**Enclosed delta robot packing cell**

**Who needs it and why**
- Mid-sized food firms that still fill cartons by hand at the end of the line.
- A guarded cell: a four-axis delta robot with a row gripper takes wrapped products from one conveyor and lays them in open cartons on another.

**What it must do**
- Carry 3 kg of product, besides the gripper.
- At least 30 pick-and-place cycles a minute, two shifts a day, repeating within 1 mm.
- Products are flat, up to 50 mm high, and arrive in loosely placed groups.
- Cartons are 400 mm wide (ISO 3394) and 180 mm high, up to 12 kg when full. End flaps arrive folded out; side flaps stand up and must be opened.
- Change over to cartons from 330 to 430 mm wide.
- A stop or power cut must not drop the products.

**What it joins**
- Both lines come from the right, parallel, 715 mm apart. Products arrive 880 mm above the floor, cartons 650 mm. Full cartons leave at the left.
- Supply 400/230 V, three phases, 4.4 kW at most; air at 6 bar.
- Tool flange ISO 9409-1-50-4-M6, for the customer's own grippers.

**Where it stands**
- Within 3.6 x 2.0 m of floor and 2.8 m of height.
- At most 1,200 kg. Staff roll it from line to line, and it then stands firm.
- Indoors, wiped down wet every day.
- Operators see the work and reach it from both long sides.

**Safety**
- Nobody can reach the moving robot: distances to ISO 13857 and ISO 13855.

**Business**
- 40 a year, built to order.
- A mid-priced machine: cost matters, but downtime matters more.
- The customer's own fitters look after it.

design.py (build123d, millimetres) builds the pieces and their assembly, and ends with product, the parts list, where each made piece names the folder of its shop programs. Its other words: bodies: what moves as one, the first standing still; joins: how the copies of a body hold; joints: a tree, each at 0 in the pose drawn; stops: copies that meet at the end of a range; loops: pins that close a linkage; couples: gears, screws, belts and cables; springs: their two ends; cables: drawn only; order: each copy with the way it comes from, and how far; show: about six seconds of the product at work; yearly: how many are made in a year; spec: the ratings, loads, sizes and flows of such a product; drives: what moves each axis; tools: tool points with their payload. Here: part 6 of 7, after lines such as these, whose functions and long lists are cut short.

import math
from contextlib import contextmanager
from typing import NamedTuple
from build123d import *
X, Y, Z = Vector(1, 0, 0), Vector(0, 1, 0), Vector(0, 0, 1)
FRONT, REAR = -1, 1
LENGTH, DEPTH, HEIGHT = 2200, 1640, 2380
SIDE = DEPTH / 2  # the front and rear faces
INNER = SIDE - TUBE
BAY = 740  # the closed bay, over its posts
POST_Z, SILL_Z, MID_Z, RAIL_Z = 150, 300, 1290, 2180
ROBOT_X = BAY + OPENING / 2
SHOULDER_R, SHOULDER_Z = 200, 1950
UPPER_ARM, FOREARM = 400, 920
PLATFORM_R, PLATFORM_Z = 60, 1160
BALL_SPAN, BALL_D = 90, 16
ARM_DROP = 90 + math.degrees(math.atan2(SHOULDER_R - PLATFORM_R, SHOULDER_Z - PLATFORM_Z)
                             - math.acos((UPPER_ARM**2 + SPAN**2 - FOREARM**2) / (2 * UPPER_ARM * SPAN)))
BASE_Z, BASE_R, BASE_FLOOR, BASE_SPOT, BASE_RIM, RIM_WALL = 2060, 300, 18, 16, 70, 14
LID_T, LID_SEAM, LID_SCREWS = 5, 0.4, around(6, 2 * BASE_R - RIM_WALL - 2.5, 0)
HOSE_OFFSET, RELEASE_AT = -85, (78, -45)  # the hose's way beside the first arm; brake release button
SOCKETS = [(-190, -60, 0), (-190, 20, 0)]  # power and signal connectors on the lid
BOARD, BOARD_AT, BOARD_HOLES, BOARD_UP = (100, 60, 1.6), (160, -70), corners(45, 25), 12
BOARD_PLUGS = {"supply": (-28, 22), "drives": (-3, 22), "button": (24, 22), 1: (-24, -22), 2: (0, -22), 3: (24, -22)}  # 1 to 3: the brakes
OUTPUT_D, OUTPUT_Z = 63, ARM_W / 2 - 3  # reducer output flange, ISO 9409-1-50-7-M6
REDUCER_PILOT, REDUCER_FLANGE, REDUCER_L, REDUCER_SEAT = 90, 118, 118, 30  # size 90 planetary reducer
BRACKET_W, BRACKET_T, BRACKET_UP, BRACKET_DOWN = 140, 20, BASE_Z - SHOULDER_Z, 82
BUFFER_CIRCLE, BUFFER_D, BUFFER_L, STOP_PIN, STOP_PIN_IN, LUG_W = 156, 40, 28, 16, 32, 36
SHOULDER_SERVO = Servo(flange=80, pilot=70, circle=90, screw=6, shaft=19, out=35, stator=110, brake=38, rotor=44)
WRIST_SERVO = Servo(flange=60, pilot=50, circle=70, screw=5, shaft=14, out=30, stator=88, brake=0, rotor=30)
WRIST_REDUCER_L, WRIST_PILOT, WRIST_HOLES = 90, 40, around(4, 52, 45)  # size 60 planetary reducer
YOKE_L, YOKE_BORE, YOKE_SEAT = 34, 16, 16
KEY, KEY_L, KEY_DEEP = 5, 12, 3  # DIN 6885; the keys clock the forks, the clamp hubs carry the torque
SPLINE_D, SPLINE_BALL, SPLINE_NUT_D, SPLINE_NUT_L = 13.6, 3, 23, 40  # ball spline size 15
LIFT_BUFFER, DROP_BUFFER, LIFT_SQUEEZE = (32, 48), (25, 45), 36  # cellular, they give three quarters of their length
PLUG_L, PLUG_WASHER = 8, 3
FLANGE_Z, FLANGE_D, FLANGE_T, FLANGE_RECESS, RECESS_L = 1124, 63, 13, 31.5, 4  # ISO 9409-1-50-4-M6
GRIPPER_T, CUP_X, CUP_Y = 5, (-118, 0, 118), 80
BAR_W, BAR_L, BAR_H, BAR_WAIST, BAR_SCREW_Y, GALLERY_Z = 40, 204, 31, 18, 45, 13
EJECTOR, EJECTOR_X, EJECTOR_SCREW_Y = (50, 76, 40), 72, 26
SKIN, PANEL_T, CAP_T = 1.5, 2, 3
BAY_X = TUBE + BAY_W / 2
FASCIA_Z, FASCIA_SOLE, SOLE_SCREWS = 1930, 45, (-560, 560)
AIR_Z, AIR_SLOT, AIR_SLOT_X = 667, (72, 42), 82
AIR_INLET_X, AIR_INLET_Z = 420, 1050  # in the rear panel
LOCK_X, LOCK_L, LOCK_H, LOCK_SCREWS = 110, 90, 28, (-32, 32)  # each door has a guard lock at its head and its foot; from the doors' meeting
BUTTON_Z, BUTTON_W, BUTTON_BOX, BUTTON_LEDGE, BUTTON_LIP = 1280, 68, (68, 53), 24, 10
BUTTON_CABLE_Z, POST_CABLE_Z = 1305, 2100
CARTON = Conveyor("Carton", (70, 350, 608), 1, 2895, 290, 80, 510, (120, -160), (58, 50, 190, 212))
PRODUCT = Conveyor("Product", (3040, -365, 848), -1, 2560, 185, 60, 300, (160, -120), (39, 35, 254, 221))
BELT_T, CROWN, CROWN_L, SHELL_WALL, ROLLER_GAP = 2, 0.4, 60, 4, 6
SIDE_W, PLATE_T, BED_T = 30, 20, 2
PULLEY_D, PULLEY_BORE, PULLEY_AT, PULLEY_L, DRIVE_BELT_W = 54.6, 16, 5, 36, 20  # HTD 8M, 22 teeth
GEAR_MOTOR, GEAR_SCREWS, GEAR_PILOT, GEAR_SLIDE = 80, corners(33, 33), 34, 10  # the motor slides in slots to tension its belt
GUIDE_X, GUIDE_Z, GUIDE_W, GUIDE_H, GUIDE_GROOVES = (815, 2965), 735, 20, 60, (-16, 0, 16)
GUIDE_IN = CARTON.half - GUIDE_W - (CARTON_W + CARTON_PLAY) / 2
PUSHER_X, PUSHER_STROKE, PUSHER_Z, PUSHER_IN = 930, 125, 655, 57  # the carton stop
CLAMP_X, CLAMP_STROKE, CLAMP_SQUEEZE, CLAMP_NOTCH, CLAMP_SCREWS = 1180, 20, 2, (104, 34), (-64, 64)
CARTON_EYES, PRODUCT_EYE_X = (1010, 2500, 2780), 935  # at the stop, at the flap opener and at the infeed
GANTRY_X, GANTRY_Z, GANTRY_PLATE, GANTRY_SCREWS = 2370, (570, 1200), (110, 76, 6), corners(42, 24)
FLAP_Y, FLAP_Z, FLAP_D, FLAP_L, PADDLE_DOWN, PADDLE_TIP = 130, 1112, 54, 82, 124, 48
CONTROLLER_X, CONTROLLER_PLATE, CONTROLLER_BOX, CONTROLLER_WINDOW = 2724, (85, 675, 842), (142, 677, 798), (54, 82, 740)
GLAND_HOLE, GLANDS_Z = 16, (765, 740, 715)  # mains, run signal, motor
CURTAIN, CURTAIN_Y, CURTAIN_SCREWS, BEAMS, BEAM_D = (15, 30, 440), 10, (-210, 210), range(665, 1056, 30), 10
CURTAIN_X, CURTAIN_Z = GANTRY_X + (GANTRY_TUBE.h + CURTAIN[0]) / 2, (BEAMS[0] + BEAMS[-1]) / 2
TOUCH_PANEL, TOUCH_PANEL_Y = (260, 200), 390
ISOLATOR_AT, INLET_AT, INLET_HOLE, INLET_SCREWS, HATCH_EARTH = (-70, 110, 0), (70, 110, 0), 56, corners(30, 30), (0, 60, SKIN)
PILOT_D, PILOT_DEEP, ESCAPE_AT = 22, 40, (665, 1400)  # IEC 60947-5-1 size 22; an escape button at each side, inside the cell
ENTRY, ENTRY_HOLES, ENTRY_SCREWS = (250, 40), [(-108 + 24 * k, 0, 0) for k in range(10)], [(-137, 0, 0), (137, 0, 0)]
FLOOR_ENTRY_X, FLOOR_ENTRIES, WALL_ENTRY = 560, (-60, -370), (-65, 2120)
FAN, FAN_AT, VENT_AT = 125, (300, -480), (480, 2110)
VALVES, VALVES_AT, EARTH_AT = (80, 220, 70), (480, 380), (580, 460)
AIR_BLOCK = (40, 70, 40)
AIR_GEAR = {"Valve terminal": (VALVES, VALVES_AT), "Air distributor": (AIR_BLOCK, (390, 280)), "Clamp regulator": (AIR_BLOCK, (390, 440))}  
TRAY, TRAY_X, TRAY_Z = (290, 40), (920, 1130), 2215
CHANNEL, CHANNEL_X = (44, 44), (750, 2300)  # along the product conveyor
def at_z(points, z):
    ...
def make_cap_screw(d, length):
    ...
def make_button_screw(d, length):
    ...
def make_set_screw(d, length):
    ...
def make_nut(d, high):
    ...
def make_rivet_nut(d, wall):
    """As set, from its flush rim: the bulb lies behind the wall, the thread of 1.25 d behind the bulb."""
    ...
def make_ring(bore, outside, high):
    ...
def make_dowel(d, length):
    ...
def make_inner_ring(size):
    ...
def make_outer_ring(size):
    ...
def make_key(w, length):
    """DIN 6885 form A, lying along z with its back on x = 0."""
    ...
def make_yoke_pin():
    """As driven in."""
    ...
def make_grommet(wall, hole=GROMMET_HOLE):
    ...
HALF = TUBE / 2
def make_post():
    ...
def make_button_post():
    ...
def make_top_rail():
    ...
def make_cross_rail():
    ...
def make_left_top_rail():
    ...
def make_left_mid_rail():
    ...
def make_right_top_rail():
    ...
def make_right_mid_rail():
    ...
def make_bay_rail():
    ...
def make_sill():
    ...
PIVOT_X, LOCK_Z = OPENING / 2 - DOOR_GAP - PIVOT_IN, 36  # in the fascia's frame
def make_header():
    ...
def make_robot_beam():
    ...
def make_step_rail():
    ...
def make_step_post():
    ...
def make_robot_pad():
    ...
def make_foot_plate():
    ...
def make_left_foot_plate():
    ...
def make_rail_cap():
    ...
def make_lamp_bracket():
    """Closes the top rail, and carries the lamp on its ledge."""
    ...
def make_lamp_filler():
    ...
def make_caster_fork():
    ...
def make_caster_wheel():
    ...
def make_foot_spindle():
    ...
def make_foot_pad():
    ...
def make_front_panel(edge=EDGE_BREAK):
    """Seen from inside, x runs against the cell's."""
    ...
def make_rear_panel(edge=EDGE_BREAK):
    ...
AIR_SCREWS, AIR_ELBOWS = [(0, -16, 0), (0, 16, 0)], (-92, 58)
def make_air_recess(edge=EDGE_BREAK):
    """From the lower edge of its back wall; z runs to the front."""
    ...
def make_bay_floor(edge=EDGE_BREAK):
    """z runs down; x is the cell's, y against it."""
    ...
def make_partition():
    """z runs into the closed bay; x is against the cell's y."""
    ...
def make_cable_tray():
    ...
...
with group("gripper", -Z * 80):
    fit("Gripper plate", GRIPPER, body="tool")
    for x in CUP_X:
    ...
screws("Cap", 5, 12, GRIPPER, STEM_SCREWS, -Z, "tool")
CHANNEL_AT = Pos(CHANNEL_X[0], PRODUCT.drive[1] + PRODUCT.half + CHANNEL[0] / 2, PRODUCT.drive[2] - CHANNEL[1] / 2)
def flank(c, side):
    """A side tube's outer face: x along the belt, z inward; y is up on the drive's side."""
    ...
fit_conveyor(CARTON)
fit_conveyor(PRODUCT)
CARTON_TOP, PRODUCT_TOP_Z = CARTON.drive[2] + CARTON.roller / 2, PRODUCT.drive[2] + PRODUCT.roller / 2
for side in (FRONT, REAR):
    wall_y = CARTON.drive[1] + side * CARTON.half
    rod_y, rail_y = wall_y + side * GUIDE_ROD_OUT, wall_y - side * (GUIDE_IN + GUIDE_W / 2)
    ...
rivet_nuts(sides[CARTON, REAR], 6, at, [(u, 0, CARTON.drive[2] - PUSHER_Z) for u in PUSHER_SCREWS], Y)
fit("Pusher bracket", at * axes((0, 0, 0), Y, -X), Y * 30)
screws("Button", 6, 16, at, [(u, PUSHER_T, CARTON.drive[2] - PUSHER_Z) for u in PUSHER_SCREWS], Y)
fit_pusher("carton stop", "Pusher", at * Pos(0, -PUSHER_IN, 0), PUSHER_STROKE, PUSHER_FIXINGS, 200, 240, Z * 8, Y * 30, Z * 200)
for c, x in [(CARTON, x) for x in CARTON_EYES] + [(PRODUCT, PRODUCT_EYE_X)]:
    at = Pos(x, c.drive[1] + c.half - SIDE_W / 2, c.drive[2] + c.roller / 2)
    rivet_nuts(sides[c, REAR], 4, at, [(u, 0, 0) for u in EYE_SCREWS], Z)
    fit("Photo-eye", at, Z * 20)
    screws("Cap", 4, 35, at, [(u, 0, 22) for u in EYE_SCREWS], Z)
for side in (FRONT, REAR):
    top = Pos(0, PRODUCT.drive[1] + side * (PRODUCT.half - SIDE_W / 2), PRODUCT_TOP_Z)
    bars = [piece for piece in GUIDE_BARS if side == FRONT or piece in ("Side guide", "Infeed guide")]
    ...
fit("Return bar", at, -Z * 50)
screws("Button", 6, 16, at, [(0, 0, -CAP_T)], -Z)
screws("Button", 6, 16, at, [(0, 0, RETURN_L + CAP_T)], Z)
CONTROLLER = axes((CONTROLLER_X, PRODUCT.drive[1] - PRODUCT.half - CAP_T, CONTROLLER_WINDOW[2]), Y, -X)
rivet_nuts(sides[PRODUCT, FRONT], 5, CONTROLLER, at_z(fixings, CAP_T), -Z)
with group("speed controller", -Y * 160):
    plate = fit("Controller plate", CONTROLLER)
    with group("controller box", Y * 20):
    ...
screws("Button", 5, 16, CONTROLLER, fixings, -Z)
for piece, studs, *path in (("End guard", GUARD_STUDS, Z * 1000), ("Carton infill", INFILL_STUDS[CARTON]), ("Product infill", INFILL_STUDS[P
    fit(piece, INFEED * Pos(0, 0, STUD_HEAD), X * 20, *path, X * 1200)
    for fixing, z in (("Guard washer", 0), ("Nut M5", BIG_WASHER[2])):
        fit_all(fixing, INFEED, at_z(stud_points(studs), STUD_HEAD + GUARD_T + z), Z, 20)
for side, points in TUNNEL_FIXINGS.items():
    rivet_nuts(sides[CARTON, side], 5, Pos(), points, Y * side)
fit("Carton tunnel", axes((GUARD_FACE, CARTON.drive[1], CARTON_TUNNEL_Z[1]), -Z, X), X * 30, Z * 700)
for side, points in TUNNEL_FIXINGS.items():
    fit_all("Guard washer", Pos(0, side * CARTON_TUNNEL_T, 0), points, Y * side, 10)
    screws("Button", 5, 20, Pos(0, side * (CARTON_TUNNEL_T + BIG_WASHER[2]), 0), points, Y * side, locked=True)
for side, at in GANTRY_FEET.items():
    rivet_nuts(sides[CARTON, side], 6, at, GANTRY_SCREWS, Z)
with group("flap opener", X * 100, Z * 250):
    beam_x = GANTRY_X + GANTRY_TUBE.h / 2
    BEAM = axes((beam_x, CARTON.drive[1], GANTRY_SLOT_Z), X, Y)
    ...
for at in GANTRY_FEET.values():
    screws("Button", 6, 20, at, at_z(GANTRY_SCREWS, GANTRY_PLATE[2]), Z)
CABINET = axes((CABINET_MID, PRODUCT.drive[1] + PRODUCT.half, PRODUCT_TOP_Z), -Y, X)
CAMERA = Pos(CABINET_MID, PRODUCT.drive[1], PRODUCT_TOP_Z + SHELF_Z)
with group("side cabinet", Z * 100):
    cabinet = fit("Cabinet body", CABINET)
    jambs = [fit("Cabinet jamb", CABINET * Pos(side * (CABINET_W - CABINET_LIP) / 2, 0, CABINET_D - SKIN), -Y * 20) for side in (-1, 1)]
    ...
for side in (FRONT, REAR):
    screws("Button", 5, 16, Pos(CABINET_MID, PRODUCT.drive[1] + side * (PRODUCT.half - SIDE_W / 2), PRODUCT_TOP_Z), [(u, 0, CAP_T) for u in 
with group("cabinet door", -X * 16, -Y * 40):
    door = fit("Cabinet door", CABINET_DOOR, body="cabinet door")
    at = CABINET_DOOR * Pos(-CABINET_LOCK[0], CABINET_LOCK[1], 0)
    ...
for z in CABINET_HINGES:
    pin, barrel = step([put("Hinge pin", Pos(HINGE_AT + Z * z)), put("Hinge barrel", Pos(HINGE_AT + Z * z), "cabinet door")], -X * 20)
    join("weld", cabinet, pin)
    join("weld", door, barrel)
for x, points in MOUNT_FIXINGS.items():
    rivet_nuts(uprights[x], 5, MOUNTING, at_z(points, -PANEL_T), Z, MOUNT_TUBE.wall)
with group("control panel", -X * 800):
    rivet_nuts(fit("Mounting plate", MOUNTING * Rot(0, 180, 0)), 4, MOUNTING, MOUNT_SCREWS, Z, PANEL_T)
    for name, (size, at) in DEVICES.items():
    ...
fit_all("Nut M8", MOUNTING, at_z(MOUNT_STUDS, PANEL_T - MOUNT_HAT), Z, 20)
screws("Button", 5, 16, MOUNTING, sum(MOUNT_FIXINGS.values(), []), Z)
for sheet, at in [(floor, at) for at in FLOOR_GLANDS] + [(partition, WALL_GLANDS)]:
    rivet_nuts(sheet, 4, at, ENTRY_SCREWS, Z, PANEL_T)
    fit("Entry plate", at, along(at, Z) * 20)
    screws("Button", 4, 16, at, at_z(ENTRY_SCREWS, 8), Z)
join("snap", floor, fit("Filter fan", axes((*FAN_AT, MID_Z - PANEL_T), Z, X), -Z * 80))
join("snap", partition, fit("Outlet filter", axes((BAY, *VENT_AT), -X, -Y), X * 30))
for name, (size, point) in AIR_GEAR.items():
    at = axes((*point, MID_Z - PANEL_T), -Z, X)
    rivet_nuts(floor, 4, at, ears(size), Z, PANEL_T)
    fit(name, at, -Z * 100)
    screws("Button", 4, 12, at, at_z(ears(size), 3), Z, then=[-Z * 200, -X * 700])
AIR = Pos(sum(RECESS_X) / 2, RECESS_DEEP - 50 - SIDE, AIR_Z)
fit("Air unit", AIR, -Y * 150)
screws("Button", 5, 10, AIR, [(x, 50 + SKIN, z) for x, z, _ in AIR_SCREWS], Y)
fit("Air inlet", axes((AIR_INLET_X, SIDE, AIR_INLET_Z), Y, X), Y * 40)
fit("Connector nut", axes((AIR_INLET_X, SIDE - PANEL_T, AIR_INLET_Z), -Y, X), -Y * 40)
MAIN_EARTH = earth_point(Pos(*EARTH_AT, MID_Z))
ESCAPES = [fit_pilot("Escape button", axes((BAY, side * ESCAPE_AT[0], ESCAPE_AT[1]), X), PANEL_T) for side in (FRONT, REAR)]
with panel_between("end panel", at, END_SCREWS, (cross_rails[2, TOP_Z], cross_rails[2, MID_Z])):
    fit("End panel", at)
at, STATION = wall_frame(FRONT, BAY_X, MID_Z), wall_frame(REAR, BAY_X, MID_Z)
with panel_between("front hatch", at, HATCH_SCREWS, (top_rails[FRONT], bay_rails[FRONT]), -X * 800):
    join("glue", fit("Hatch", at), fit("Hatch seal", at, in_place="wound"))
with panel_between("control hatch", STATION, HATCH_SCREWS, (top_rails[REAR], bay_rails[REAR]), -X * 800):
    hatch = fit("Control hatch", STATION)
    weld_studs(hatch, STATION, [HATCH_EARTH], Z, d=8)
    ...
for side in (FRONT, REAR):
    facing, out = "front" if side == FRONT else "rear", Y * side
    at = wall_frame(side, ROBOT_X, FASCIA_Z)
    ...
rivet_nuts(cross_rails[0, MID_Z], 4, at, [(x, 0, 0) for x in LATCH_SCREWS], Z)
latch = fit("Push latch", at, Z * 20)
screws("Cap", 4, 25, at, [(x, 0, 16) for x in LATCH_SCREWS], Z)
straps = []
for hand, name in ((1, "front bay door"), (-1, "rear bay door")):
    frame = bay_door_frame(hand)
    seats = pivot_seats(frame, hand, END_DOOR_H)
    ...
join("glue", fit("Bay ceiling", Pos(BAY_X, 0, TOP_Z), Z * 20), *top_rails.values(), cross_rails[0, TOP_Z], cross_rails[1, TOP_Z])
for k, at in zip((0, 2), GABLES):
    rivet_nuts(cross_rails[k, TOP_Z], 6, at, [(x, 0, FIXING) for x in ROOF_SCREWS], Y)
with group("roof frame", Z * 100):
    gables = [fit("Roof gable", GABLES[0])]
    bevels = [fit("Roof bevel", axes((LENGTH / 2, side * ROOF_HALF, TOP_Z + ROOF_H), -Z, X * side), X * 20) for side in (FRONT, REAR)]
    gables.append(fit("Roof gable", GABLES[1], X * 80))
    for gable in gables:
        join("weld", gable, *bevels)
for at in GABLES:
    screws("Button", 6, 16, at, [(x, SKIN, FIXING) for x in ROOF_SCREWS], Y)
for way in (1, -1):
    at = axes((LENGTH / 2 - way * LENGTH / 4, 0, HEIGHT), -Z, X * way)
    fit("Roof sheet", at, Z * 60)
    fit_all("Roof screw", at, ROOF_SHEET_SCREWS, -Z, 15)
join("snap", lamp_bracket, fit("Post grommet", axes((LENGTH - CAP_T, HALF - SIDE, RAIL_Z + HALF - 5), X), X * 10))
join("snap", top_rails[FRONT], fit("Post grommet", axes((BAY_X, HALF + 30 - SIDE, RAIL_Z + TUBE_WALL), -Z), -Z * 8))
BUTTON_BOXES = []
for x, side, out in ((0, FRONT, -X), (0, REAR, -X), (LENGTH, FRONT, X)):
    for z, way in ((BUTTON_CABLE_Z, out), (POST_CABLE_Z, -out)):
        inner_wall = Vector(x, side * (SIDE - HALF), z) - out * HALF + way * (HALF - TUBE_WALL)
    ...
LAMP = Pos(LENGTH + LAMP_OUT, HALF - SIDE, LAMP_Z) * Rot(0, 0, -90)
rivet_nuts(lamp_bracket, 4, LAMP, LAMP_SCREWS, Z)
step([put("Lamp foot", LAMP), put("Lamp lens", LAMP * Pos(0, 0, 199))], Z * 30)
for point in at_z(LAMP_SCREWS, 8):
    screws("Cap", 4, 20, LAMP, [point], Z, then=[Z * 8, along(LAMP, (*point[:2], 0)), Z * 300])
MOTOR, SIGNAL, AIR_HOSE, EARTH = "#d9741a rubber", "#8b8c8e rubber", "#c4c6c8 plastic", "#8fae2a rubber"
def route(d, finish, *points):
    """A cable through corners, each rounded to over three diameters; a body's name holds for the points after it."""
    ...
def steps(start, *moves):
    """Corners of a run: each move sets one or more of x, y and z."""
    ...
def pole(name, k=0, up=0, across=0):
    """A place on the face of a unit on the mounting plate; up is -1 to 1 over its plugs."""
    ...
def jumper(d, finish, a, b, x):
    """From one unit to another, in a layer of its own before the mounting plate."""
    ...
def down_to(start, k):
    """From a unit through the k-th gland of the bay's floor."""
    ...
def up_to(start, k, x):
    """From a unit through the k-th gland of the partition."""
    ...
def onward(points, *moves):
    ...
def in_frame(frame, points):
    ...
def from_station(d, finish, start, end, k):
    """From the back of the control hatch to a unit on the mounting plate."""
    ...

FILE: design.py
# Mains, 400/230 V, three phases and neutral, 32 A, in 5 x 6 mm2: inlet, main switch, residual current breaker, then two breakers.
#   The earth goes from the mains strip to the frame's stud, by a strap to each bay door and the control hatch, and in every motor cable to its motor.
#   The 25 A breaker, 30 A filter and both 32 A contactors in series feed the mains strip, and that six two-pole branch breakers, in 4 mm2.
#   From its breaker each unit has a cord of 3 x 1.5 mm2. Each phase has one shoulder drive (10 A breaker; 4.2 A, 13 A peak) and one 400 W drive (6 A breaker):
#   L1 the wrist drive (2.8 A, 9 A peak), L2 the carton belt's inverter, L3 the product belt's speed controller (2.5 A each).
#   With the rectifiers' power factor a phase carries 11 A at rated duty. The control breaker, 6 A, feeds the power supply from L3, ahead of the contactors.
#   Each servo drive keeps its own DC link, 325 V, with its own braking resistor on its chopper (385 V, 7.7 A).
#   The four resistors' thermostats lie in series with the first contactor's coil.
# 24 V 20 A from the power supply, by the fuse unit and the 24 V strip, 13 A in all; it stays on through every stop: the logic of the four servo drives
#   with their encoders, and of the inverter (0.5 A each); three brakes (0.33 A each), switched by their drives' brake outputs; PLC with eyes and gripper valves (1.5 A);
#   safety relay with the guard locks (2.4 A); motion monitor, light curtain and network switch (0.6 A); robot controller (1.7 A); touch panel (0.5 A); fan (0.3 A);
#   valve terminal (0.5 A); vision controller with camera and ring lamp (1.7 A).
# Power trunk, 22 x 0.75 mm2, on a strip of its own: four motors from their drives; the three brake outputs, and 24 V for the release button, to the brake board.
# Signal trunk, shielded, on a strip of its own: four encoders to their drives.
# Safety relay, in: three stop buttons, two escape buttons in the cell, eight guard locks in pairs, light curtain, motion monitor, mode switch,
#   the pendant's stop and enabling switch, reset button. The two infeed eyes, covered in turn while the belt runs, mute the curtain for one carton.
#   Out at once: the stop signal to robot controller and PLC, and the dump valve. Out after the braking ramp: safe torque off of the four servo drives
#   and the inverter, both contactors, and the guard locks' magnets. Only the reset button, outside the guard, arms it again; then the start button runs the cell.
# PLC: start, cycle stop and door buttons, lamp, run and speed of the inverter and the speed controller; over IO-Link the gripper's valves
#   and vacuum switches; over its bus the valve terminal with the eye at the carton stop and the cylinder switches.
#   The two infeed eyes find each carton, and the carton motor's encoder, through the inverter, counts it on under the flap openers.
# Robot controller: EtherCAT through the drives to the motion monitor, belt encoder, pendant; Ethernet to PLC, touch panel and vision controller by the switch.
# Air, 6 bar: inlet, filter regulator with shut-off, distributor. From there the valve terminal, behind its dump valve: carton stop, two flap openers,
#   and the clamp by its regulator (1.5 bar, 60 N). The ejector is fed ahead of the dump valve, and its valve is open without current;
#   with the non-return valve and the latching zone valves the load stays on through a stop or a power cut. Each cup bar is a zone, with its own blow-off.
MAINS, LOW_VOLTS, POWER_WAYS, SIGNAL_WAYS = ([pole("Terminal strip", strip, across=18 * k - 99) for k in range(12)] for strip in range(4))
LOGIC_VOLTS = [pole("Terminal strip", 1, 0.8, 18 * k - 99) for k in range(7)]
RELAY = [pole("Safety relay", 0, up, across) for across in (-26, -13, 13, 26, -19) for up in (0.9, 0.3, -0.3, -0.9)]
BREAKERS = [(name, k) for name in ("Shoulder breaker", "Branch breaker") for k in range(3)]
COUNTED = [pole("PLC", 0, 0, -30 - 15 * k) for k in range(3)]  # the two infeed eyes and the carton belt's encoder
DRIVES = [("Shoulder drive", 0), ("Shoulder drive", 1), ("Shoulder drive", 2), ("Wrist drive", 0)]
STOPPED = [pole("Braking resistor", 0, 0.8), pole("Contactor", 1, 1), pole("Inverter", 0, 0.6), *[pole(*unit, 0.5) for unit in DRIVES],
           pole("Robot controller", 0, 0.5, 40), pole("PLC", 0, 0.8, 20)]
WIRED = [
    (10, MOTOR, pole("Residual current breaker", 0, -1, -15), pole("Circuit breaker", 0, 1)), (5, MOTOR, pole("Residual current breaker", 0, -1, 15), pole("Control breaker", 0, 1)),
    (10, MOTOR, pole("Circuit breaker", 0, -1), pole("Mains filter", 0, -0.6)), (10, MOTOR, pole("Mains filter", 0, 0.6), pole("Contactor", 0, 1)),
    (8, MOTOR, pole("Contactor", 0, -1), pole("Contactor", 1, 0.4)), (10, MOTOR, pole("Contactor", 1, -1), MAINS[11]),
    (5, MOTOR, pole("Control breaker", 0, -1), pole("Power supply", 0, -1)), (8, SIGNAL, pole("Power supply", 0, 1), pole("Fuse unit", 0, 1)),
    (10, SIGNAL, pole("Fuse unit", 0, -1), LOW_VOLTS[11]),
    *[(10, MOTOR, MAINS[k], pole(*breaker, -1)) for k, breaker in enumerate(BREAKERS)],
    *[(8, MOTOR, pole(*breaker, 1), pole(*unit, -0.95)) for breaker, unit in zip(BREAKERS, DRIVES + [("Inverter", 0)])],
    *[(4, SIGNAL, LOGIC_VOLTS[k], pole(*unit, -0.5, 8)) for k, unit in enumerate(DRIVES + [("Inverter", 0), ("Motion monitor", 0)])],
    *[(4, SIGNAL, pole(*unit, -0.5, -8), POWER_WAYS[6 + k]) for k, unit in enumerate(DRIVES[:3])],  # brake outputs
    *[(7, MOTOR, pole(*unit, -0.7), POWER_WAYS[k]) for k, unit in enumerate(DRIVES)],
    *[(5, SIGNAL, pole(*unit, 0.3), SIGNAL_WAYS[k]) for k, unit in enumerate(DRIVES)],
    *[(5, SIGNAL, pole(*a, 0.9, -6), pole(*b, 0.7, 6)) for a, b in zip(DRIVES, DRIVES[1:] + [("Robot controller", 0)])],
    (5, SIGNAL, pole("Shoulder drive", 0, 0.7, 6), pole("Motion monitor", 0, 0.8)), (4, SIGNAL, pole("Motion monitor", 0, 0), RELAY[14]),
    *[(6, MOTOR, pole(*unit, -0.3), pole("Braking resistor", k, -0.6)) for k, unit in enumerate(DRIVES)],
    *[(4, SIGNAL, pole("Braking resistor", k, 0.4), pole("Braking resistor", k + 1, 0.8)) for k in range(3)],  # thermostats
    (4, SIGNAL, pole("Braking resistor", 3, 0.4), pole("Contactor", 0, 0)),
    *[(4, SIGNAL, LOW_VOLTS[k], pole(name, 0, -0.8)) for k, name in enumerate(("PLC", "Safety relay", "Robot controller", "Network switch"))],
    (4, SIGNAL, LOW_VOLTS[4], POWER_WAYS[5]),
    *[(4, SIGNAL, RELAY[k], to) for k, to in enumerate(STOPPED)],
    (5, SIGNAL, pole("PLC", 0, -0.8, 60), pole("Inverter", 0, 0.3)), (5, SIGNAL, pole("Inverter", 0, 0.9, -10), COUNTED[2]),
    *[(4, SIGNAL, COUNTED[k] + Z * 6, RELAY[16 + k]) for k in range(2)],  # muting
    (5, SIGNAL, pole("Network switch", 0, 0.8), pole("PLC", 0, 0.8, -50)), (5, SIGNAL, pole("Network switch", 0, 0.3), pole("Robot controller", 0, -0.5, -40)),
]
cables = [jumper(*run, 490 - 8 * (k % 12)) for k, run in enumerate(WIRED)]
FAN_TOP, VALVE_Z = MID_Z + 58, MID_Z - PANEL_T - VALVES[2]
INLET_BACK, ISOLATOR_BACK = in_frame(STATION, at_z([INLET_AT, ISOLATOR_AT], INLET_DEEP))
TOUCH_BACK = spot(STATION, (0, TOUCH_PANEL_Y, PILOT_DEEP))
OPERATED = [
    (14, MOTOR, ISOLATOR_BACK + Z * 12, pole("Residual current breaker", 0, 1)), (5, EARTH, INLET_BACK + Z * 12, MAINS[8]),
    (4, SIGNAL, TOUCH_BACK - X * 40, LOW_VOLTS[5]), (5, SIGNAL, TOUCH_BACK, pole("Network switch", 0, 0.55, 8)),
    *[(4, SIGNAL, PILOT_BACKS[name], pole("PLC", 0, 0, 20 * k)) for k, name in enumerate(("Start button", "Cycle stop button", "Door button"))],
    *[(4, SIGNAL, PILOT_BACKS[name] - Z * 4, RELAY[9 + k]) for k, name in enumerate(("Reset button", "Mode switch", "Pendant socket"))],
    (5, SIGNAL, PILOT_BACKS["Pendant socket"] + Z * 4, pole("Robot controller", 0, 0.5, -40)),
]
cables += [from_station(*run, k) for k, run in enumerate(OPERATED)]
cables += [
    route(14, MOTOR, *steps(INLET_BACK - Z * 12, dict(y=INNER - 30), dict(x=ISOLATOR_BACK.X)), ISOLATOR_BACK - Z * 12),
    *[jumper(4, SIGNAL, back, RELAY[12 + k], 450) for k, back in enumerate(ESCAPES)],
    route(5, EARTH, *steps(MAINS[9], dict(x=EARTH_AT[0] - 60), dict(y=EARTH_AT[1], z=MID_Z + 80), dict(z=MAIN_EARTH.Z)), MAIN_EARTH),
    route(5, EARTH, *steps(HATCH_LUG, dict(z=MID_Z + 170), dict(y=MAINS[10].Y, z=MAINS[10].Z)), MAINS[10]),
    *[route(5, EARTH, door, *steps(start, dict(z=start.Z + 70), dict(x=80)), "frame", end - X * 60, end) for door, start, end in straps],
    route(4, SIGNAL, *steps(LOW_VOLTS[6], dict(x=390), dict(x=FAN_AT[0] + 58, y=FAN_AT[1], z=FAN_TOP + 60), dict(z=FAN_TOP))),
]

# Trunks to the robot, and the leads inside its base
TRUNK_Z, LEAD_Z = TRAY_Z + PANEL_T + 8, 53
for d, finish, start, k, socket in ((16, MOTOR, POWER_WAYS[9], 4, SOCKETS[0]), (12, SIGNAL, SIGNAL_WAYS[9], 7, SOCKETS[1])):
    top = spot(LID, (*socket[:2], 40))
    cables.append(route(d, finish, *onward(up_to(start, k, 20 * d + 40), dict(x=BAY + 60), dict(x=TRAY_X[0] - 30, z=TRUNK_Z), dict(x=top.X - 90, y=top.Y), dict(x=top.X)), top))
POWER, SIGNALS = [Vector(x, y, LEAD_Z) for x, y, _ in SOCKETS]
BASE_WAYS = {  # corners round the wrist drive: for motor, encoder and brake
    1: ([(-140, -20), (-140, 110)], [(-175, 110)], [(100, -130), (-80, -110), (-80, 90)]),
    2: ([(-105, -70), (-110, -150)], [(-235, -20), (-235, -110)], [(130, -150), (-40, -196)]),
    3: ([(-60, -95), (100, -135)], [(-70, 85), (130, 40), (245, -50), (225, -135)], [(235, -95), (215, -150)]),
}
BOARD_TOP = BASE_SPOT + BOARD_UP + BOARD[2]


def from_socket(socket, corners_):
    """Leaves a connector's back shell toward the first corner."""
    way = [Vector(x, y, LEAD_Z) for x, y in corners_]
    return [socket + (way[0] - socket).normalized() * 13] + way


def on_board(name):
    x, y = BOARD_PLUGS[name]
    return [Vector(BOARD_AT[0] + x, BOARD_AT[1] + y, z) for z in (BOARD_TOP, LEAD_Z + 6)]


for n, shoulder in enumerate(SHOULDERS, 1):
    top, flange_z = -BRACKET_UP - LEAD_Z, OUTPUT_Z + REDUCER_L
    stator = flange_z + SHOULDER_SERVO.stator
    motor, encoder, brake = BASE_WAYS[n]
    cables += [
        route(7, MOTOR, *in_frame(BASE, from_socket(POWER, motor)),
              *in_frame(shoulder, steps((0, top, BRACKET_MID - 3.5), dict(y=-65), dict(z=flange_z - 20), dict(y=-49, z=flange_z + 35), dict(z=stator - 34)))),
        route(5, SIGNAL, *in_frame(BASE, from_socket(SIGNALS, encoder)),
              *in_frame(shoulder, steps((-5.3, top, BRACKET_MID), dict(y=-67), dict(z=flange_z - 40), dict(x=-36, y=-46, z=stator - 60), dict(z=stator + SHOULDER_SERVO.brake + 11), dict(x=-9)))),
        route(4, SIGNAL, *in_frame(BASE, on_board(n) + [Vector(u, v, LEAD_Z + 6) for u, v in brake]),
              *in_frame(shoulder, steps((5.7, top - 6, BRACKET_MID), dict(y=-67), dict(z=flange_z - 40), dict(x=28, y=-47, z=stator - 60), dict(z=stator + 19), dict(x=8)))),
    ]
WRIST_Z = BASE_SPOT + WRIST_REDUCER_L + WRIST_SERVO.stator
cables += [
    route(7, MOTOR, *in_frame(BASE, onward(from_socket(POWER, [(-40, -70), (40, -70), (40, 0)]), dict(z=WRIST_Z - 34)))),
    route(5, SIGNAL, *in_frame(BASE, onward(from_socket(SIGNALS, [(-40, 70), (36, 70), (36, 28)]), dict(z=WRIST_Z + 11), dict(y=9)))),
    *[route(4, SIGNAL, *in_frame(BASE, from_socket(POWER, [(-50, y)]) + on_board(name)[::-1])) for name, y in (("supply", -82), ("drives", -88))],
    route(4, SIGNAL, *in_frame(BASE, on_board("button") + steps((*RELEASE_AT, LEAD_Z + 6), dict(z=28)))),
]

# Air and the valve block's lead go down the first arm, and round the gripper's stem in a coil that gives axis 4 a turn each way.
COIL_R, COIL_PITCH, COIL_TOP, COIL_FROM, COIL_TO = 27, 10.5, FLANGE_Z - 20, -30, -180 - 4 * 360
ELBOW, WRIST = spot(ARMS[0], (UPPER_ARM, 0, -BALL_SPAN / 2)), spot(ARM_FRAMES[0], (PLATFORM_R, -BALL_SPAN / 2, PLATFORM_Z))
DOWN_ROD = (WRIST - ELBOW).normalized()
OFF_ROD = DOWN_ROD.cross(along(SHOULDERS[0], Z))


def coil(turn, lift):
    """Body, place and heading on the coil, which winds down clockwise."""
    out = X.rotate(Axis.Z, turn)
    place = Vector(ROBOT_X, 0, COIL_TOP + lift + COIL_PITCH * (turn - COIL_FROM) / 360) + out * COIL_R
    return ["platform" if turn > (COIL_FROM + COIL_TO) / 2 else "tool", place, out.cross(Z)]


def down_the_arm(d, finish, points, shift, lift, *ending):
    port = spot(BASE, HOSE_PORT) + along(SHOULDERS[0], X) * shift
    turns = [coil(turn, lift) for turn in range(COIL_FROM, COIL_TO - 1, -30)]
    (_, first, heading), (_, last, _) = turns[0], turns[-1]
    down = route(d, finish, *onward(points, dict(x=BAY + 60), dict(x=TRAY_X[0] - 30, z=TRUNK_Z), dict(x=TRAY_X[1] + 40, y=60 + shift), dict(x=ROBOT_X - 130, z=2158),
                                    dict(x=ROBOT_X - 60, y=120 + shift), dict(x=port.X, y=port.Y), dict(z=SHOULDER_Z + 60), dict(z=SHOULDER_Z - shift)),
                 "arm 1", *in_frame(ARMS[0], [(110, shift, HOSE_OFFSET), (210, shift, -26), (300, shift, -26), (UPPER_ARM + 20, shift - 50, -30)]),
                 "rod 1a", *[ELBOW + DOWN_ROD * s + OFF_ROD * (off + shift) for s, off in ((10, 75), (150, 18), (FOREARM - 150, 18))],
                 "platform", first - heading * (125 + shift) + Z * 70, first - heading * (80 + shift), first)
    return {**down, "through": down["through"] + turns[1:-1] + route(d, finish, "tool", *steps(last, *ending))["through"]}


EJECTOR_BACK = [spot(STEM, (side * EJECTOR_X, EJECTOR[1] / 2, EJECTOR[2] / 2)) for side in (-1, 1)]
DISTRIBUTOR, REGULATOR = [Vector(*AIR_GEAR[name][1], MID_Z - PANEL_T - AIR_BLOCK[2]) for name in ("Air distributor", "Clamp regulator")]
GRIPPER_AIR = steps(DISTRIBUTOR + (0, -AIR_BLOCK[1] / 2, 16), dict(y=190), dict(z=VALVE_Z - 40), dict(x=FLOOR_ENTRY_X, y=FLOOR_ENTRIES[0] + ENTRY_HOLES[8][0]), dict(z=MID_Z + 60),
                    dict(x=340, z=MID_Z + 200), dict(y=WALL_ENTRY[0] + ENTRY_HOLES[9][0], z=WALL_ENTRY[1]))
cables += [
    down_the_arm(6, AIR_HOSE, GRIPPER_AIR, -3, 0, dict(y=105, z=EJECTOR_BACK[0].Z + 17), dict(x=EJECTOR_BACK[0].X - 12, z=EJECTOR_BACK[0].Z), dict(y=EJECTOR_BACK[0].Y)),
    down_the_arm(4, SIGNAL, up_to(pole("PLC", 0, 0.8, -30), 8, 380), 4, COIL_PITCH / 2,
                 dict(y=60, z=EJECTOR_BACK[1].Z + 24), dict(x=EJECTOR_BACK[1].X, z=EJECTOR_BACK[1].Z + 12), dict(y=EJECTOR_BACK[1].Y)),
    route(8, AIR_HOSE, "tool", *steps(EJECTOR_BACK[0] + X * 12, dict(y=70), dict(x=EJECTOR_BACK[1].X - 16)), EJECTOR_BACK[1] - X * 16),
    *[route(4, finish, "tool", *steps(EJECTOR_BACK[0] + (18, 0, z), dict(y=56), dict(x=EJECTOR_BACK[1].X - 19)), EJECTOR_BACK[1] + (-19, 0, z))
      for finish, z in ((AIR_HOSE, -12), (SIGNAL, 12))],  # blow-off air, and the lead of the ejector's valve
]
for x, port, out in zip(CUP_X, ((-8, 0, -10), (4, 0, -10), (14, 0, 2)), (160, 150, 150)):
    start, end = EJECTOR_BACK[1] + port, spot(GRIPPER, (x, BAR_L / 2 + 16, GALLERY_Z - BAR_H))
    cables.append(route(8, AIR_HOSE, "tool", *steps(start, dict(y=out), dict(x=end.X, z=end.Z)), end))

# Stop buttons, guard locks and lamp
for k, box in enumerate(BUTTON_BOXES):
    start, left = spot(box, (0, BUTTON_BOX[0] / 2, 25)), k < 2
    lead = start + along(box, Y) * (BUTTON_CABLE_Z - start.Z) / along(box, Y).Z
    post = steps(lead, dict(x=HALF if left else LENGTH - HALF), dict(z=POST_CABLE_Z))
    relay = pole("Safety relay", 0, -0.2 * k)
    if left:
        way = onward(post, dict(x=300 + 10 * k), dict(y=relay.Y, z=relay.Z)) + [relay]
    else:
        way = onward(post, dict(x=LENGTH - 200), dict(x=LENGTH - 300, y=20 - INNER)) + onward(up_to(relay, 0, 400), dict(x=BAY + 40), dict(y=20 - INNER))[::-1]
    cables.append(route(5, SIGNAL, start, *way))
for side, k in ((FRONT, 1), (REAR, 2)):
    lock = lambda hand, x=0: Vector(ROBOT_X + hand * LOCK_X + x, side * (SIDE - LOCK_Z - 14), FASCIA_Z - 14)
    run = onward(up_to(pole("Safety relay", 0, -0.5 + 0.05 * side), k, 410 + 8 * k), dict(x=BAY + 44 + 8 * k), dict(y=side * (INNER + 10), z=FASCIA_Z + 60), dict(x=lock(-1, -20).X), dict(z=lock(-1).Z))
    cables += [route(5, SIGNAL, *run, lock(-1, -20)), route(5, SIGNAL, *steps(lock(-1, 20), dict(y=side * (INNER + 25)), dict(x=lock(1).X)), lock(1))]
    sill = lambda hand, x=0: Vector(ROBOT_X + hand * (LOCK_X - x), side * (SIDE - LOCK_Z - 14), SILL_Z + LOCK_H / 2)
    run = onward(down_to(RELAY[17 + k], 14 + k), dict(z=1170), dict(y=side * (INNER - 8)), dict(x=BAY + 10), dict(z=SILL_Z - 30), dict(x=sill(-1, 40).X), dict(z=sill(-1).Z))
    cables += [route(5, SIGNAL, *run, sill(-1, 40)), route(5, SIGNAL, *[sill(hand, LOCK_L / 2) + Y * side * 10 for hand in (-1, 1)])]
PLC_LAMP = pole("PLC", 0, 0.8, 50)
cables.append(route(5, SIGNAL, *steps(spot(LAMP, (0, 0, 46)), dict(z=RAIL_Z + HALF - 5), dict(x=BAY_X + 200), dict(x=BAY_X + 60, y=HALF + 30 - SIDE), dict(x=BAY_X),
                                     dict(z=RAIL_Z - 120), dict(y=PLC_LAMP.Y, z=PLC_LAMP.Z)), PLC_LAMP))

# Conveyors and side cabinet
CHANNEL_Y, CHANNEL_Z = spot(CHANNEL_AT).Y, spot(CHANNEL_AT).Z + SKIN


def along_channel(start, k, y, z):
    return onward(down_to(start, k), dict(z=1000 - 20 * k), dict(x=CHANNEL_X[0] - 80, y=CHANNEL_Y + y, z=CHANNEL_Z + z + 60), dict(x=CHANNEL_X[0] - 10, z=CHANNEL_Z + z))


def motor_plug(c):
    """The middle of a belt motor's plug."""
    return spot(flank(c, 1), (c.motor[0], c.motor[1] - GEAR_MOTOR / 2 - 5, 152))


CONTROLLER_BACK, PORT, VISION_TOP = spot(CONTROLLER, (0, 0, 120)), spot(CABINET, CABINET_PORT), spot(CAMERA, (VISION_AT, 0, PANEL_T + VISION[2]))
SHELF_PORT, PRODUCT_PLUG, CARTON_PLUG = spot(CAMERA, SHELF_HOLE), motor_plug(PRODUCT), motor_plug(CARTON)
GLANDS_Y = CONTROLLER_BACK.Y + 85  # clear of the box's glands
ENCODER_SIDE = spot(flank(PRODUCT, -1), (25, 0, -PLATE_T - 25))
PRODUCT_EYE = Vector(PRODUCT_EYE_X, PRODUCT.drive[1] + PRODUCT.half - 5, PRODUCT_TOP_Z + 4)
cables += [
    *[route(d, finish, *onward(along_channel(start, k, -10, z), dict(x=CONTROLLER_X + 100), dict(x=CONTROLLER_X + 130, z=gland), dict(x=CONTROLLER_X, y=GLANDS_Y), dict(y=CONTROLLER_BACK.Y)))
      for d, finish, start, k, z, gland in ((8, MOTOR, pole(*BREAKERS[5], 1), 1, 5, GLANDS_Z[0]), (5, SIGNAL, pole("PLC", 0, -0.8, 45), 9, 13, GLANDS_Z[1]))],
    route(8, MOTOR, *steps((CONTROLLER_X, CONTROLLER_BACK.Y, GLANDS_Z[2]), dict(y=GLANDS_Y), dict(x=CONTROLLER_X + 50),
                           dict(x=PRODUCT_PLUG.X - 45, y=PRODUCT_PLUG.Y, z=PRODUCT_PLUG.Z), dict(x=PRODUCT_PLUG.X - 15))),
    route(8, MOTOR, *onward(down_to(pole("Inverter", 0, -0.5), 5), dict(z=CARTON_PLUG.Z), dict(y=CARTON_PLUG.Y), dict(x=CARTON_PLUG.X + 15))),
    route(5, SIGNAL, *onward(down_to(pole("Inverter", 0, 0.9, 10), 19), dict(z=1120), dict(y=-30), dict(z=CARTON_PLUG.Z), dict(y=CARTON_PLUG.Y + 11), dict(x=CARTON_PLUG.X + 15))),  # its encoder
    route(6, SIGNAL, *onward(along_channel(pole("Robot controller", 0, -0.5, 20), 2, 12, 4), dict(x=2800), dict(x=2950, y=ENCODER_SIDE.Y, z=ENCODER_SIDE.Z)), ENCODER_SIDE),
    *[route(d, SIGNAL, *onward(along_channel(start, k, 2, z), dict(x=PORT.X + x), dict(z=PORT.Z), dict(y=PORT.Y - 45), dict(z=PORT.Z + 200),
                               dict(x=SHELF_PORT.X + x, y=SHELF_PORT.Y, z=SHELF_PORT.Z - 100), dict(z=VISION_TOP.Z + 70 - x), dict(x=VISION_TOP.X, y=VISION_TOP.Y + 40 - 2 * x),
                               dict(z=VISION_TOP.Z)))
      for d, start, k, z, x in ((7, pole("Network switch", 0, -0.2), 3, 5, 0), (5, LOW_VOLTS[7], 0, 13, -6.5))],  # Ethernet and 24 V
    route(5, SIGNAL, *steps(VISION_TOP - Y * 30, dict(z=VISION_TOP.Z + 45), dict(x=CABINET_MID, y=PRODUCT.drive[1]), dict(z=SHELF_PORT.Z + PANEL_T + 60))),
    route(4, SIGNAL, *steps(VISION_TOP + Y * 22, dict(z=VISION_TOP.Z + 35), dict(x=SHELF_PORT.X + 4, y=SHELF_PORT.Y - 5), dict(z=SHELF_PORT.Z - 16)), spot(CAMERA, (-53, 53, -16))),
    route(4, SIGNAL, *onward(along_channel(pole("PLC", 0, -0.8, 30), 4, 0, 24), dict(x=PRODUCT_EYE_X - 60), dict(x=PRODUCT_EYE_X, y=CHANNEL_Y + 8, z=PRODUCT_EYE.Z)), PRODUCT_EYE),
    route(6, SIGNAL, *onward(down_to(pole("PLC", 0, -0.8, -30), 7), dict(z=VALVE_Z - 60), dict(x=VALVES_AT[0] + 12, y=VALVES_AT[1] - 50), dict(z=VALVE_Z))),
    route(4, SIGNAL, *onward(down_to(pole("Safety relay", 0, -1), 6), dict(z=VALVE_Z - 75), dict(x=VALVES_AT[0] + 12, y=VALVES_AT[1] - 64), dict(z=VALVE_Z))),
]

# Air supply, and the hoses and switch leads along the carton conveyor
AIR_PORTS = in_frame(AIR, [(x, 62, 0) for x in AIR_ELBOWS])
cables += [
    route(12, AIR_HOSE, *steps((AIR_INLET_X, SIDE - 26, AIR_INLET_Z), dict(y=-600), dict(x=AIR_PORTS[0].X), dict(z=AIR_Z)), AIR_PORTS[0]),
    route(12, AIR_HOSE, *steps(AIR_PORTS[1], dict(y=-625), dict(z=1110), dict(x=DISTRIBUTOR.X, y=DISTRIBUTOR.Y - 17), dict(z=DISTRIBUTOR.Z))),
    route(12, AIR_HOSE, *steps(DISTRIBUTOR + Y * 17, dict(z=VALVE_Z - 70), dict(x=VALVES_AT[0] - 10, y=VALVES_AT[1] - 30), dict(z=VALVE_Z))),
]
RUN_Y, RUN_Z = CARTON.drive[1] + CARTON.half + 8, GANTRY_Z[0] - 22


def from_valves(k):
    """The k-th line from the valve terminal, down to the run behind the carton conveyor."""
    row, column = divmod(k, 4)
    return steps((VALVES_AT[0] - 12 + 8 * column, VALVES_AT[1] + 84 - 16 * row, VALVE_Z), dict(z=VALVE_Z - 30 - 8 * row), dict(y=RUN_Y + 5 * row), dict(z=RUN_Z - 5 * column))


def to_infeed(start, k):
    """From a unit over the cartons, and down to the same run."""
    return onward(down_to(start, 10 + k), dict(z=1156 - 6 * k), dict(y=RUN_Y + 24), dict(z=RUN_Z - 6 * k))


CARTON_BACK = CARTON.drive[1] + CARTON.half
CLAMP_END = Vector(CLAMP_X, CARTON_BACK - GUIDE_IN - GUIDE_W + CLAMP_BACK + 5 + CLAMP_STROKE + PUSHER_DEAD, GUIDE_Z + (PUSHER_H - GUIDE_H) / 2)
REGULATED = steps(REGULATOR + Y * 17, dict(z=VALVE_Z - 30), dict(y=RUN_Y), dict(z=RUN_Z - 15))
cables.append(route(4, AIR_HOSE, *onward(from_valves(3)[:2], dict(x=REGULATOR.X, y=REGULATOR.Y - 17), dict(z=REGULATOR.Z))))
for line, finish in enumerate((AIR_HOSE, SIGNAL, AIR_HOSE)):
    cables += [
        route(4, finish, *onward(from_valves(line), dict(x=PUSHER_X - 60), dict(y=CARTON_BACK + 70 + 15 * line), dict(z=PUSHER_Z + PUSHER_H / 2), dict(x=PUSHER_X - PUSHER_W / 2))),
        route(4, finish, *onward(from_valves(3 + line) if line else REGULATED, dict(x=CLAMP_X + 12 * line - 12), dict(y=INNER), dict(z=CLAMP_END.Z), dict(y=CLAMP_END.Y))),
    ]

for k, (side, line) in enumerate((side, line) for side in (FRONT, REAR) for line in range(3)):
    x, y = GANTRY_X - 14 + 6 * line, CARTON.drive[1] + GANTRY_Y + 5 * side
    cables.append(route(4, SIGNAL if line == 1 else AIR_HOSE, *onward(from_valves(6 + k), dict(x=GANTRY_X - 200), dict(x=GANTRY_X - 80, y=y), dict(x=x), dict(z=GANTRY_Z[1] + 22 - 3 * side),
                                                                     dict(y=CARTON.drive[1] + side * FLAP_Y), dict(z=FLAP_Z + FLAP_D / 2))))
cables.append(route(4, SIGNAL, *onward(from_valves(12), dict(x=CARTON_EYES[0]), dict(y=RUN_Y + 55), dict(z=CARTON_TOP + 4), dict(y=CARTON_BACK - 5))))
for k, x in enumerate(CARTON_EYES[1:]):
    cables.append(route(4, SIGNAL, *onward(to_infeed(COUNTED[k], k), dict(x=x), dict(z=CARTON_TOP + 4), dict(y=CARTON_BACK - 5))))
for k, side, start in ((2, FRONT, LOGIC_VOLTS[6]), (3, REAR, RELAY[15])):  # the light curtain
    y = CARTON.drive[1] + side * GANTRY_Y + CURTAIN_Y
    cables.append(route(5, SIGNAL, *onward(to_infeed(start, k), dict(x=CURTAIN_X - 50), dict(x=CURTAIN_X, y=y), dict(z=CURTAIN_Z - CURTAIN[2] / 2))))

# ================================================================ A packing cycle


def reach(x, y, z, turn):
    """The four axes that bring the tool x, y, z from where it is drawn."""
    move = {"axis 4": turn}
    for n, bearing_ in enumerate(ARM_TURNS, 1):
        out, across, _ = Vector(x, y, 0).rotate(Axis.Z, -bearing_)
        run, drop = out + PLATFORM_R - SHOULDER_R, SHOULDER_Z - PLATFORM_Z - z
        span = math.hypot(run, drop)
        elbow = math.acos((UPPER_ARM**2 + span**2 + across**2 - FOREARM**2) / (2 * UPPER_ARM * span))
        move[f"shoulder {n}"] = round(math.degrees(math.atan2(drop, run) - elbow) - ARM_DROP, 2)
    return move


def feed(product_belt, carton_belt, flaps, held):
    return {"product belt drive": -product_belt, "carton belt drive": -carton_belt, "front flap opener": flaps, "rear flap opener": flaps,
            "carton stop": held * PUSHER_STROKE, "carton clamp": held * CLAMP_STROKE}


PICK, PLACE = (-40, PRODUCT.drive[1]), (-220, CARTON.drive[1])
show = [
    {"move": {**reach(*PICK, 70, 0), **feed(540, 540, 90, 0)}, "seconds": 1.1},
    {"move": {**reach(*PICK, -25, 0), **feed(720, 720, 90, 1)}, "seconds": 0.5},
    {"move": {**reach(*PICK, 90, 0), **feed(900, 720, 90, 1)}, "seconds": 0.5},
    {"move": {**reach(*PLACE, 70, 180), **feed(1440, 720, 0, 1)}, "seconds": 1.3},
    {"move": {**reach(*PLACE, -220, 180), **feed(1700, 720, 0, 1)}, "seconds": 0.8},
    {"move": {**reach(*PLACE, 40, 180), **feed(1960, 720, 0, 0)}, "seconds": 0.8},
    {"move": {**reach(0, 0, 0, 0), **feed(2160, 1440, 0, 0)}, "seconds": 1.0},
]


def copies(piece, shape):
    return [at * shape for at in places[piece]]


if __name__ == "__main__":
    assembly = Compound(children=[
        *copies("Top rail", make_top_rail()),  # Top rail
        *copies("Rail cap", make_rail_cap()),  # Rail cap
        *copies("Lamp bracket", make_lamp_bracket()),  # Lamp bracket
        *copies("Lamp filler", make_lamp_filler()),  # Lamp filler
        *copies("Button post", make_button_post()),  # Button post
        *copies("Left foot plate", make_left_foot_plate()),  # Left foot plate
        *copies("Post", make_post()),  # Post
        *copies("Foot plate", make_foot_plate()),  # Foot plate
        *copies("Sill", make_sill()),  # Sill
        *copies("Header", make_header()),  # Header
        *copies("Bay rail", make_bay_rail()),  # Bay rail
        *copies("Front panel", make_front_panel()),  # Front panel
        *copies("Air recess", make_air_recess()),  # Air recess
        *copies("Rear panel", make_rear_panel()),  # Rear panel
        *copies("Left top rail", make_left_top_rail()),  # Left top rail
        *copies("Cross rail", make_cross_rail()),  # Cross rail
        *copies("Right top rail", make_right_top_rail()),  # Right top rail
        *copies("Left mid rail", make_left_mid_rail()),  # Left mid rail
        *copies("Right mid rail", make_right_mid_rail()),  # Right mid rail
        *copies("Sill pin", make_sill_pin()),  # Sill pin
        *copies("Robot beam", make_robot_beam()),  # Robot beam
        *copies("Robot pad", make_robot_pad()),  # Robot pad
        *copies("Cable tray", make_cable_tray()),  # Cable tray
        *copies("Step post", make_step_post()),  # Step post
        *copies("Step rail", make_step_rail()),  # Step rail
        *copies("Socket foot", make_socket_foot()),  # Socket foot
        *copies("Leg socket", make_leg_socket()),  # Leg socket
        *copies("Bay floor", make_bay_floor()),  # Bay floor
        *copies("Weld stud M8", make_weld_stud(8)),  # Weld stud M8
        *copies("Partition", make_partition()),  # Partition
        *copies("Mounting tube", make_mounting_tube()),  # Mounting tube
        *copies("Caster fork", make_caster_fork()),  # Caster fork
        *copies("Caster wheel", make_caster_wheel()),  # Caster wheel
        *copies("Foot spindle", make_foot_spindle()),  # Foot spindle
        *copies("Foot pad", make_foot_pad()),  # Foot pad
        *copies("Lock nut M16", make_nut(16, 8)),  # Lock nut M16
        *copies("Robot base", make_robot_base()),  # Robot base
        *copies("Wrist output", make_wrist_output()),  # Wrist output
        *copies("Wrist input", make_wrist_input()),  # Wrist input
        *copies("Wrist reducer", make_wrist_reducer()),  # Wrist reducer
        *copies("Cap screw M5x25", make_cap_screw(5, 25)),  # Cap screw M5x25
        *copies("Wrist stator", make_servo_stator(WRIST_SERVO)),  # Wrist stator
        *copies("Wrist rotor", make_servo_rotor(WRIST_SERVO)),  # Wrist rotor
        *copies("Wrist encoder", make_servo_encoder(WRIST_SERVO)),  # Wrist encoder
        *copies("Cap screw M5x20", make_cap_screw(5, 20)),  # Cap screw M5x20
        *copies("Spindle key", make_key(KEY, KEY_L)),  # Spindle key
        *copies("Yoke", make_yoke(YOKE_BORE)),  # Yoke
        *copies("Cross", make_cross()),  # Cross
        *copies("Shaft yoke", make_yoke(SPLINE_D)),  # Shaft yoke
        *copies("Yoke pin", make_yoke_pin()),  # Yoke pin
        *copies("Shoulder bracket", make_shoulder_bracket()),  # Shoulder bracket
        *copies("Dowel 6x24", make_dowel(6, 24)),  # Dowel 6x24
        *copies("Shoulder output", make_shoulder_output()),  # Shoulder output
        *copies("Shoulder input", make_shoulder_input()),  # Shoulder input
        *copies("Shoulder reducer", make_shoulder_reducer()),  # Shoulder reducer
        *copies("Output bearing", make_output_bearing()),  # Output bearing
        *copies("Output seal", make_output_seal()),  # Output seal
        *copies("Cap screw M5x16, thread lock", make_cap_screw(5, 16)),  # Cap screw M5x16, thread lock
        *copies("Shoulder stator", make_servo_stator(SHOULDER_SERVO)),  # Shoulder stator
        *copies("Shoulder rotor", make_servo_rotor(SHOULDER_SERVO)),  # Shoulder rotor
        *copies("Shoulder encoder", make_servo_encoder(SHOULDER_SERVO)),  # Shoulder encoder
        *copies("Shoulder brake", make_servo_brake(SHOULDER_SERVO)),  # Shoulder brake
        *copies("Cap screw M6x20", make_cap_screw(6, 20)),  # Cap screw M6x20
        *copies("Drive cover", make_drive_cover()),  # Drive cover
        *copies("Button screw M4x10, thread lock", make_button_screw(4, 10)),  # Button screw M4x10, thread lock
        *copies("Dowel 6x16", make_dowel(6, 16)),  # Dowel 6x16
        *copies("Upper arm", make_upper_arm()),  # Upper arm
        *copies("Arm lid", make_arm_lid()),  # Arm lid
        *copies("Button screw M3x8, thread lock", make_button_screw(3, 8)),  # Button screw M3x8, thread lock
        *copies("Ball stud", make_ball_stud()),  # Ball stud
        *copies("Stop pin", make_dowel(STOP_PIN, STOP_PIN_IN + BUFFER_L)),  # Stop pin
        *copies("Stop buffer", make_stop_buffer()),  # Stop buffer
        *copies("Cap screw M6x25, thread lock", make_cap_screw(6, 25)),  # Cap screw M6x25, thread lock
        *copies("Cap screw M8x30, thread lock", make_cap_screw(8, 30)),  # Cap screw M8x30, thread lock
        *copies("Stop bracket", make_stop_bracket()),  # Stop bracket
        *copies("Dowel 8x24", make_dowel(8, 24)),  # Dowel 8x24
        *copies("Stop block", make_stop_block()),  # Stop block
        *copies("Cap screw M8x60, thread lock", make_cap_screw(8, 60)),  # Cap screw M8x60, thread lock
        *copies("Base grommet", make_grommet(BASE_FLOOR)),  # Base grommet
        *copies("Release button", make_release_button()),  # Release button
        *copies("Board spacer", make_board_spacer()),  # Board spacer
        *copies("Brake board", make_brake_board()),  # Brake board
        *copies("Button screw M3x6", make_button_screw(3, 6)),  # Button screw M3x6
        *copies("Board lid", make_board_lid()),  # Board lid
        *copies("Hose lid", make_hose_lid()),  # Hose lid
        *copies("Lid grommet", make_grommet(LID_T)),  # Lid grommet
        *copies("Socket lid", make_socket_lid()),  # Socket lid
        *copies("Power connector", make_robot_socket()),  # Power connector
        *copies("Signal connector", make_robot_socket()),  # Signal connector
        *copies("Connector nut", make_connector_nut()),  # Connector nut
        *copies("Button screw M5x12", make_button_screw(5, 12)),  # Button screw M5x12
        *copies("Wrist cover", make_wrist_cover()),  # Wrist cover
        *copies("Button screw M4x10", make_button_screw(4, 10)),  # Button screw M4x10
        *copies("Washer M16", make_ring(17, 30, 3)),  # Washer M16
        *copies("Cap screw M16x120, thread lock", make_cap_screw(16, 120)),  # Cap screw M16x120, thread lock
        *copies("Inner shaft", make_inner_shaft()),  # Inner shaft
        *copies("Spline nut", make_spline_nut()),  # Spline nut
        *copies("Shaft sleeve", make_shaft_sleeve()),  # Shaft sleeve
        *copies("Set screw M4x6, thread lock", make_set_screw(4, 6)),  # Set screw M4x6, thread lock
        *copies("Drop buffer", make_shaft_buffer(DROP_BUFFER)),  # Drop buffer
        *copies("Guide plug", make_guide_plug()),  # Guide plug
        *copies("Spindle washer", make_ring(6.4, 17, PLUG_WASHER)),  # Spindle washer
        *copies("Button screw M6x25, thread lock", make_button_screw(6, 25)),  # Button screw M6x25, thread lock
        *copies("Shaft tube", make_shaft_tube()),  # Shaft tube
        *copies("Tube yoke", make_tube_yoke()),  # Tube yoke
        *copies("Lift buffer", make_shaft_buffer(LIFT_BUFFER)),  # Lift buffer
        *copies("Platform", make_platform()),  # Platform
        *copies("Bearing 7004 outer ring", make_outer_ring("7004")),  # Bearing 7004 outer ring
        *copies("Bearing 7004 inner ring", make_inner_ring("7004")),  # Bearing 7004 inner ring
        *copies("Tool spindle", make_tool_spindle()),  # Tool spindle
        *copies("Inner spacer", make_inner_spacer()),  # Inner spacer
        *copies("Spindle nut", make_spindle_nut()),  # Spindle nut
        *copies("Rod tube", make_rod_tube()),  # Rod tube
        *copies("Rod end", make_rod_end()),  # Rod end
        *copies("Cup liner", make_cup_liner()),  # Cup liner
        *copies("Spring pin", make_spring_pin()),  # Spring pin
        *copies("Spring bush", make_spring_bush()),  # Spring bush
        *copies("Rod spring", make_rod_spring()),  # Rod spring
        *copies("Gripper stem", make_gripper_stem()),  # Gripper stem
        *copies("Button screw M6x16, thread lock", make_button_screw(6, 16)),  # Button screw M6x16, thread lock
        *copies("Gripper plate", make_gripper_plate()),  # Gripper plate
        *copies("Cup bar", make_cup_bar()),  # Cup bar
        *copies("Port plug", make_port_plug()),  # Port plug
        *copies("Hose fitting", make_hose_fitting()),  # Hose fitting
        *copies("Suction cup", make_cup_bellows()),  # Suction cup
        *copies("Cup lip", make_cup_lip()),  # Cup lip
        *copies("Button screw M5x12, thread lock", make_button_screw(5, 12)),  # Button screw M5x12, thread lock
        *copies("Stripper post", make_stripper_post()),  # Stripper post
        *copies("Stripper plate", make_stripper_plate()),  # Stripper plate
        *copies("Ejector", make_vacuum_block(24)),  # Ejector
        *copies("Vacuum manifold", make_vacuum_block(12)),  # Vacuum manifold
        *copies("Cap screw M4x40, thread lock", make_cap_screw(4, 40)),  # Cap screw M4x40, thread lock
        *copies("Cap screw M5x12, thread lock", make_cap_screw(5, 12)),  # Cap screw M5x12, thread lock
        *copies("Carton front side", make_carton_front_side()),  # Carton front side
        *copies("Carton bed", make_carton_bed()),  # Carton bed
        *copies("Carton rear side", make_carton_rear_side()),  # Carton rear side
        *copies("Leg", make_leg()),  # Leg
        *copies("Carton tie", make_carton_tie()),  # Carton tie
        *copies("Rivet nut M6 for 3 mm", make_rivet_nut(6, 3)),  # Rivet nut M6 for 3 mm
        *copies("Carton roller", make_carton_roller()),  # Carton roller
        *copies("Carton journal", make_carton_journal()),  # Carton journal
        *copies("Carton drive journal", make_carton_drive_journal()),  # Carton drive journal
        *copies("Bearing 2203 outer ring", make_outer_ring("2203")),  # Bearing 2203 outer ring
        *copies("Bearing 2203 inner ring", make_inner_ring("2203")),  # Bearing 2203 inner ring
        *copies("Carton head plate", make_carton_head_plate()),  # Carton head plate
        *copies("Button screw M6x35", make_button_screw(6, 35)),  # Button screw M6x35
        *copies("Carton drive plate", make_carton_drive_plate()),  # Carton drive plate
        *copies("Carton tail plate", make_carton_tail_plate()),  # Carton tail plate
        *copies("Carton belt", make_band(CARTON.length, CARTON.roller, BELT_T, CARTON.belt)),  # Carton belt
        *copies("Carton jack block", make_carton_jack_block()),  # Carton jack block
        *copies("Set screw M8x60", make_set_screw(8, 60)),  # Set screw M8x60
        *copies("Nut M8", make_nut(8, 6.8)),  # Nut M8
        *copies("Gearhead", make_gearhead()),  # Gearhead
        *copies("Belt motor", make_belt_motor()),  # Belt motor
        *copies("Gearhead shaft", make_gearhead_shaft()),  # Gearhead shaft
        *copies("Button screw M6x30, thread lock", make_button_screw(6, 30)),  # Button screw M6x30, thread lock
        *copies("Pulley", make_pulley()),  # Pulley
        *copies("Set screw M5x12, thread lock", make_set_screw(5, 12)),  # Set screw M5x12, thread lock
        *copies("Pulley key", make_key(PULLEY_KEY, PULLEY_KEY_L)),  # Pulley key
        *copies("Drive belt", make_band(math.hypot(*CARTON.motor), PULLEY_D, 3, DRIVE_BELT_W)),  # Drive belt
        *copies("Cover end", make_cover_end()),  # Cover end
        *copies("Button screw M5x10", make_button_screw(5, 10)),  # Button screw M5x10
        *copies("Bearing lid", make_bearing_lid()),  # Bearing lid
        *copies("Rivet nut M5 for 3 mm", make_rivet_nut(5, 3)),  # Rivet nut M5 for 3 mm
        *copies("Rod holder", make_rod_holder()),  # Rod holder
        *copies("Button screw M5x16", make_button_screw(5, 16)),  # Button screw M5x16
        *copies("Carton belt cover", make_carton_belt_cover()),  # Carton belt cover
        *copies("Button screw M6x16", make_button_screw(6, 16)),  # Button screw M6x16
        *copies("Product front side", make_product_front_side()),  # Product front side
        *copies("Product bed", make_product_bed()),  # Product bed
        *copies("Product rear side", make_product_rear_side()),  # Product rear side
        *copies("Product tie", make_product_tie()),  # Product tie
        *copies("Cable channel", make_cable_channel()),  # Cable channel
        *copies("Return lug", make_return_lug()),  # Return lug
        *copies("Product roller", make_product_roller()),  # Product roller
        *copies("Product drive journal", make_product_drive_journal()),  # Product drive journal
        *copies("Product head plate", make_product_head_plate()),  # Product head plate
        *copies("Product drive plate", make_product_drive_plate()),  # Product drive plate
        *copies("Product journal", make_product_journal()),  # Product journal

        *copies("Product tail plate", make_product_tail_plate()),  # Product tail plate
        *copies("Product belt", make_band(PRODUCT.length, PRODUCT.roller, BELT_T, PRODUCT.belt)),  # Product belt
        *copies("Product jack block", make_product_jack_block()),  # Product jack block
        *copies("Belt encoder", make_belt_encoder()),  # Belt encoder
        *copies("Product belt cover", make_product_belt_cover()),  # Product belt cover
        *copies("Guide post", make_guide_post()),  # Guide post
        *copies("Guide rail", make_guide_rail()),  # Guide rail
        *copies("Green strip", make_green_strip()),  # Green strip
        *copies("Cap screw M4x12, thread lock", make_cap_screw(4, 12)),  # Cap screw M4x12, thread lock
        *copies("Guide arm", make_guide_arm()),  # Guide arm
        *copies("Cross clamp", make_cross_clamp()),  # Cross clamp
        *copies("Clamp rail", make_clamp_rail()),  # Clamp rail
        *copies("Clamp plate", make_clamp_plate()),  # Clamp plate
        *copies("Clamp cylinder", make_pusher_cylinder(CLAMP_STROKE, CLAMP_FIXINGS)),  # Clamp cylinder
        *copies("Clamp rod", make_pusher_rod(CLAMP_STROKE)),  # Clamp rod
        *copies("Pusher bracket", make_pusher_bracket()),  # Pusher bracket
        *copies("Pusher cylinder", make_pusher_cylinder(PUSHER_STROKE, PUSHER_FIXINGS)),  # Pusher cylinder
        *copies("Pusher rod", make_pusher_rod(PUSHER_STROKE)),  # Pusher rod
        *copies("Pusher pad", make_pusher_pad()),  # Pusher pad
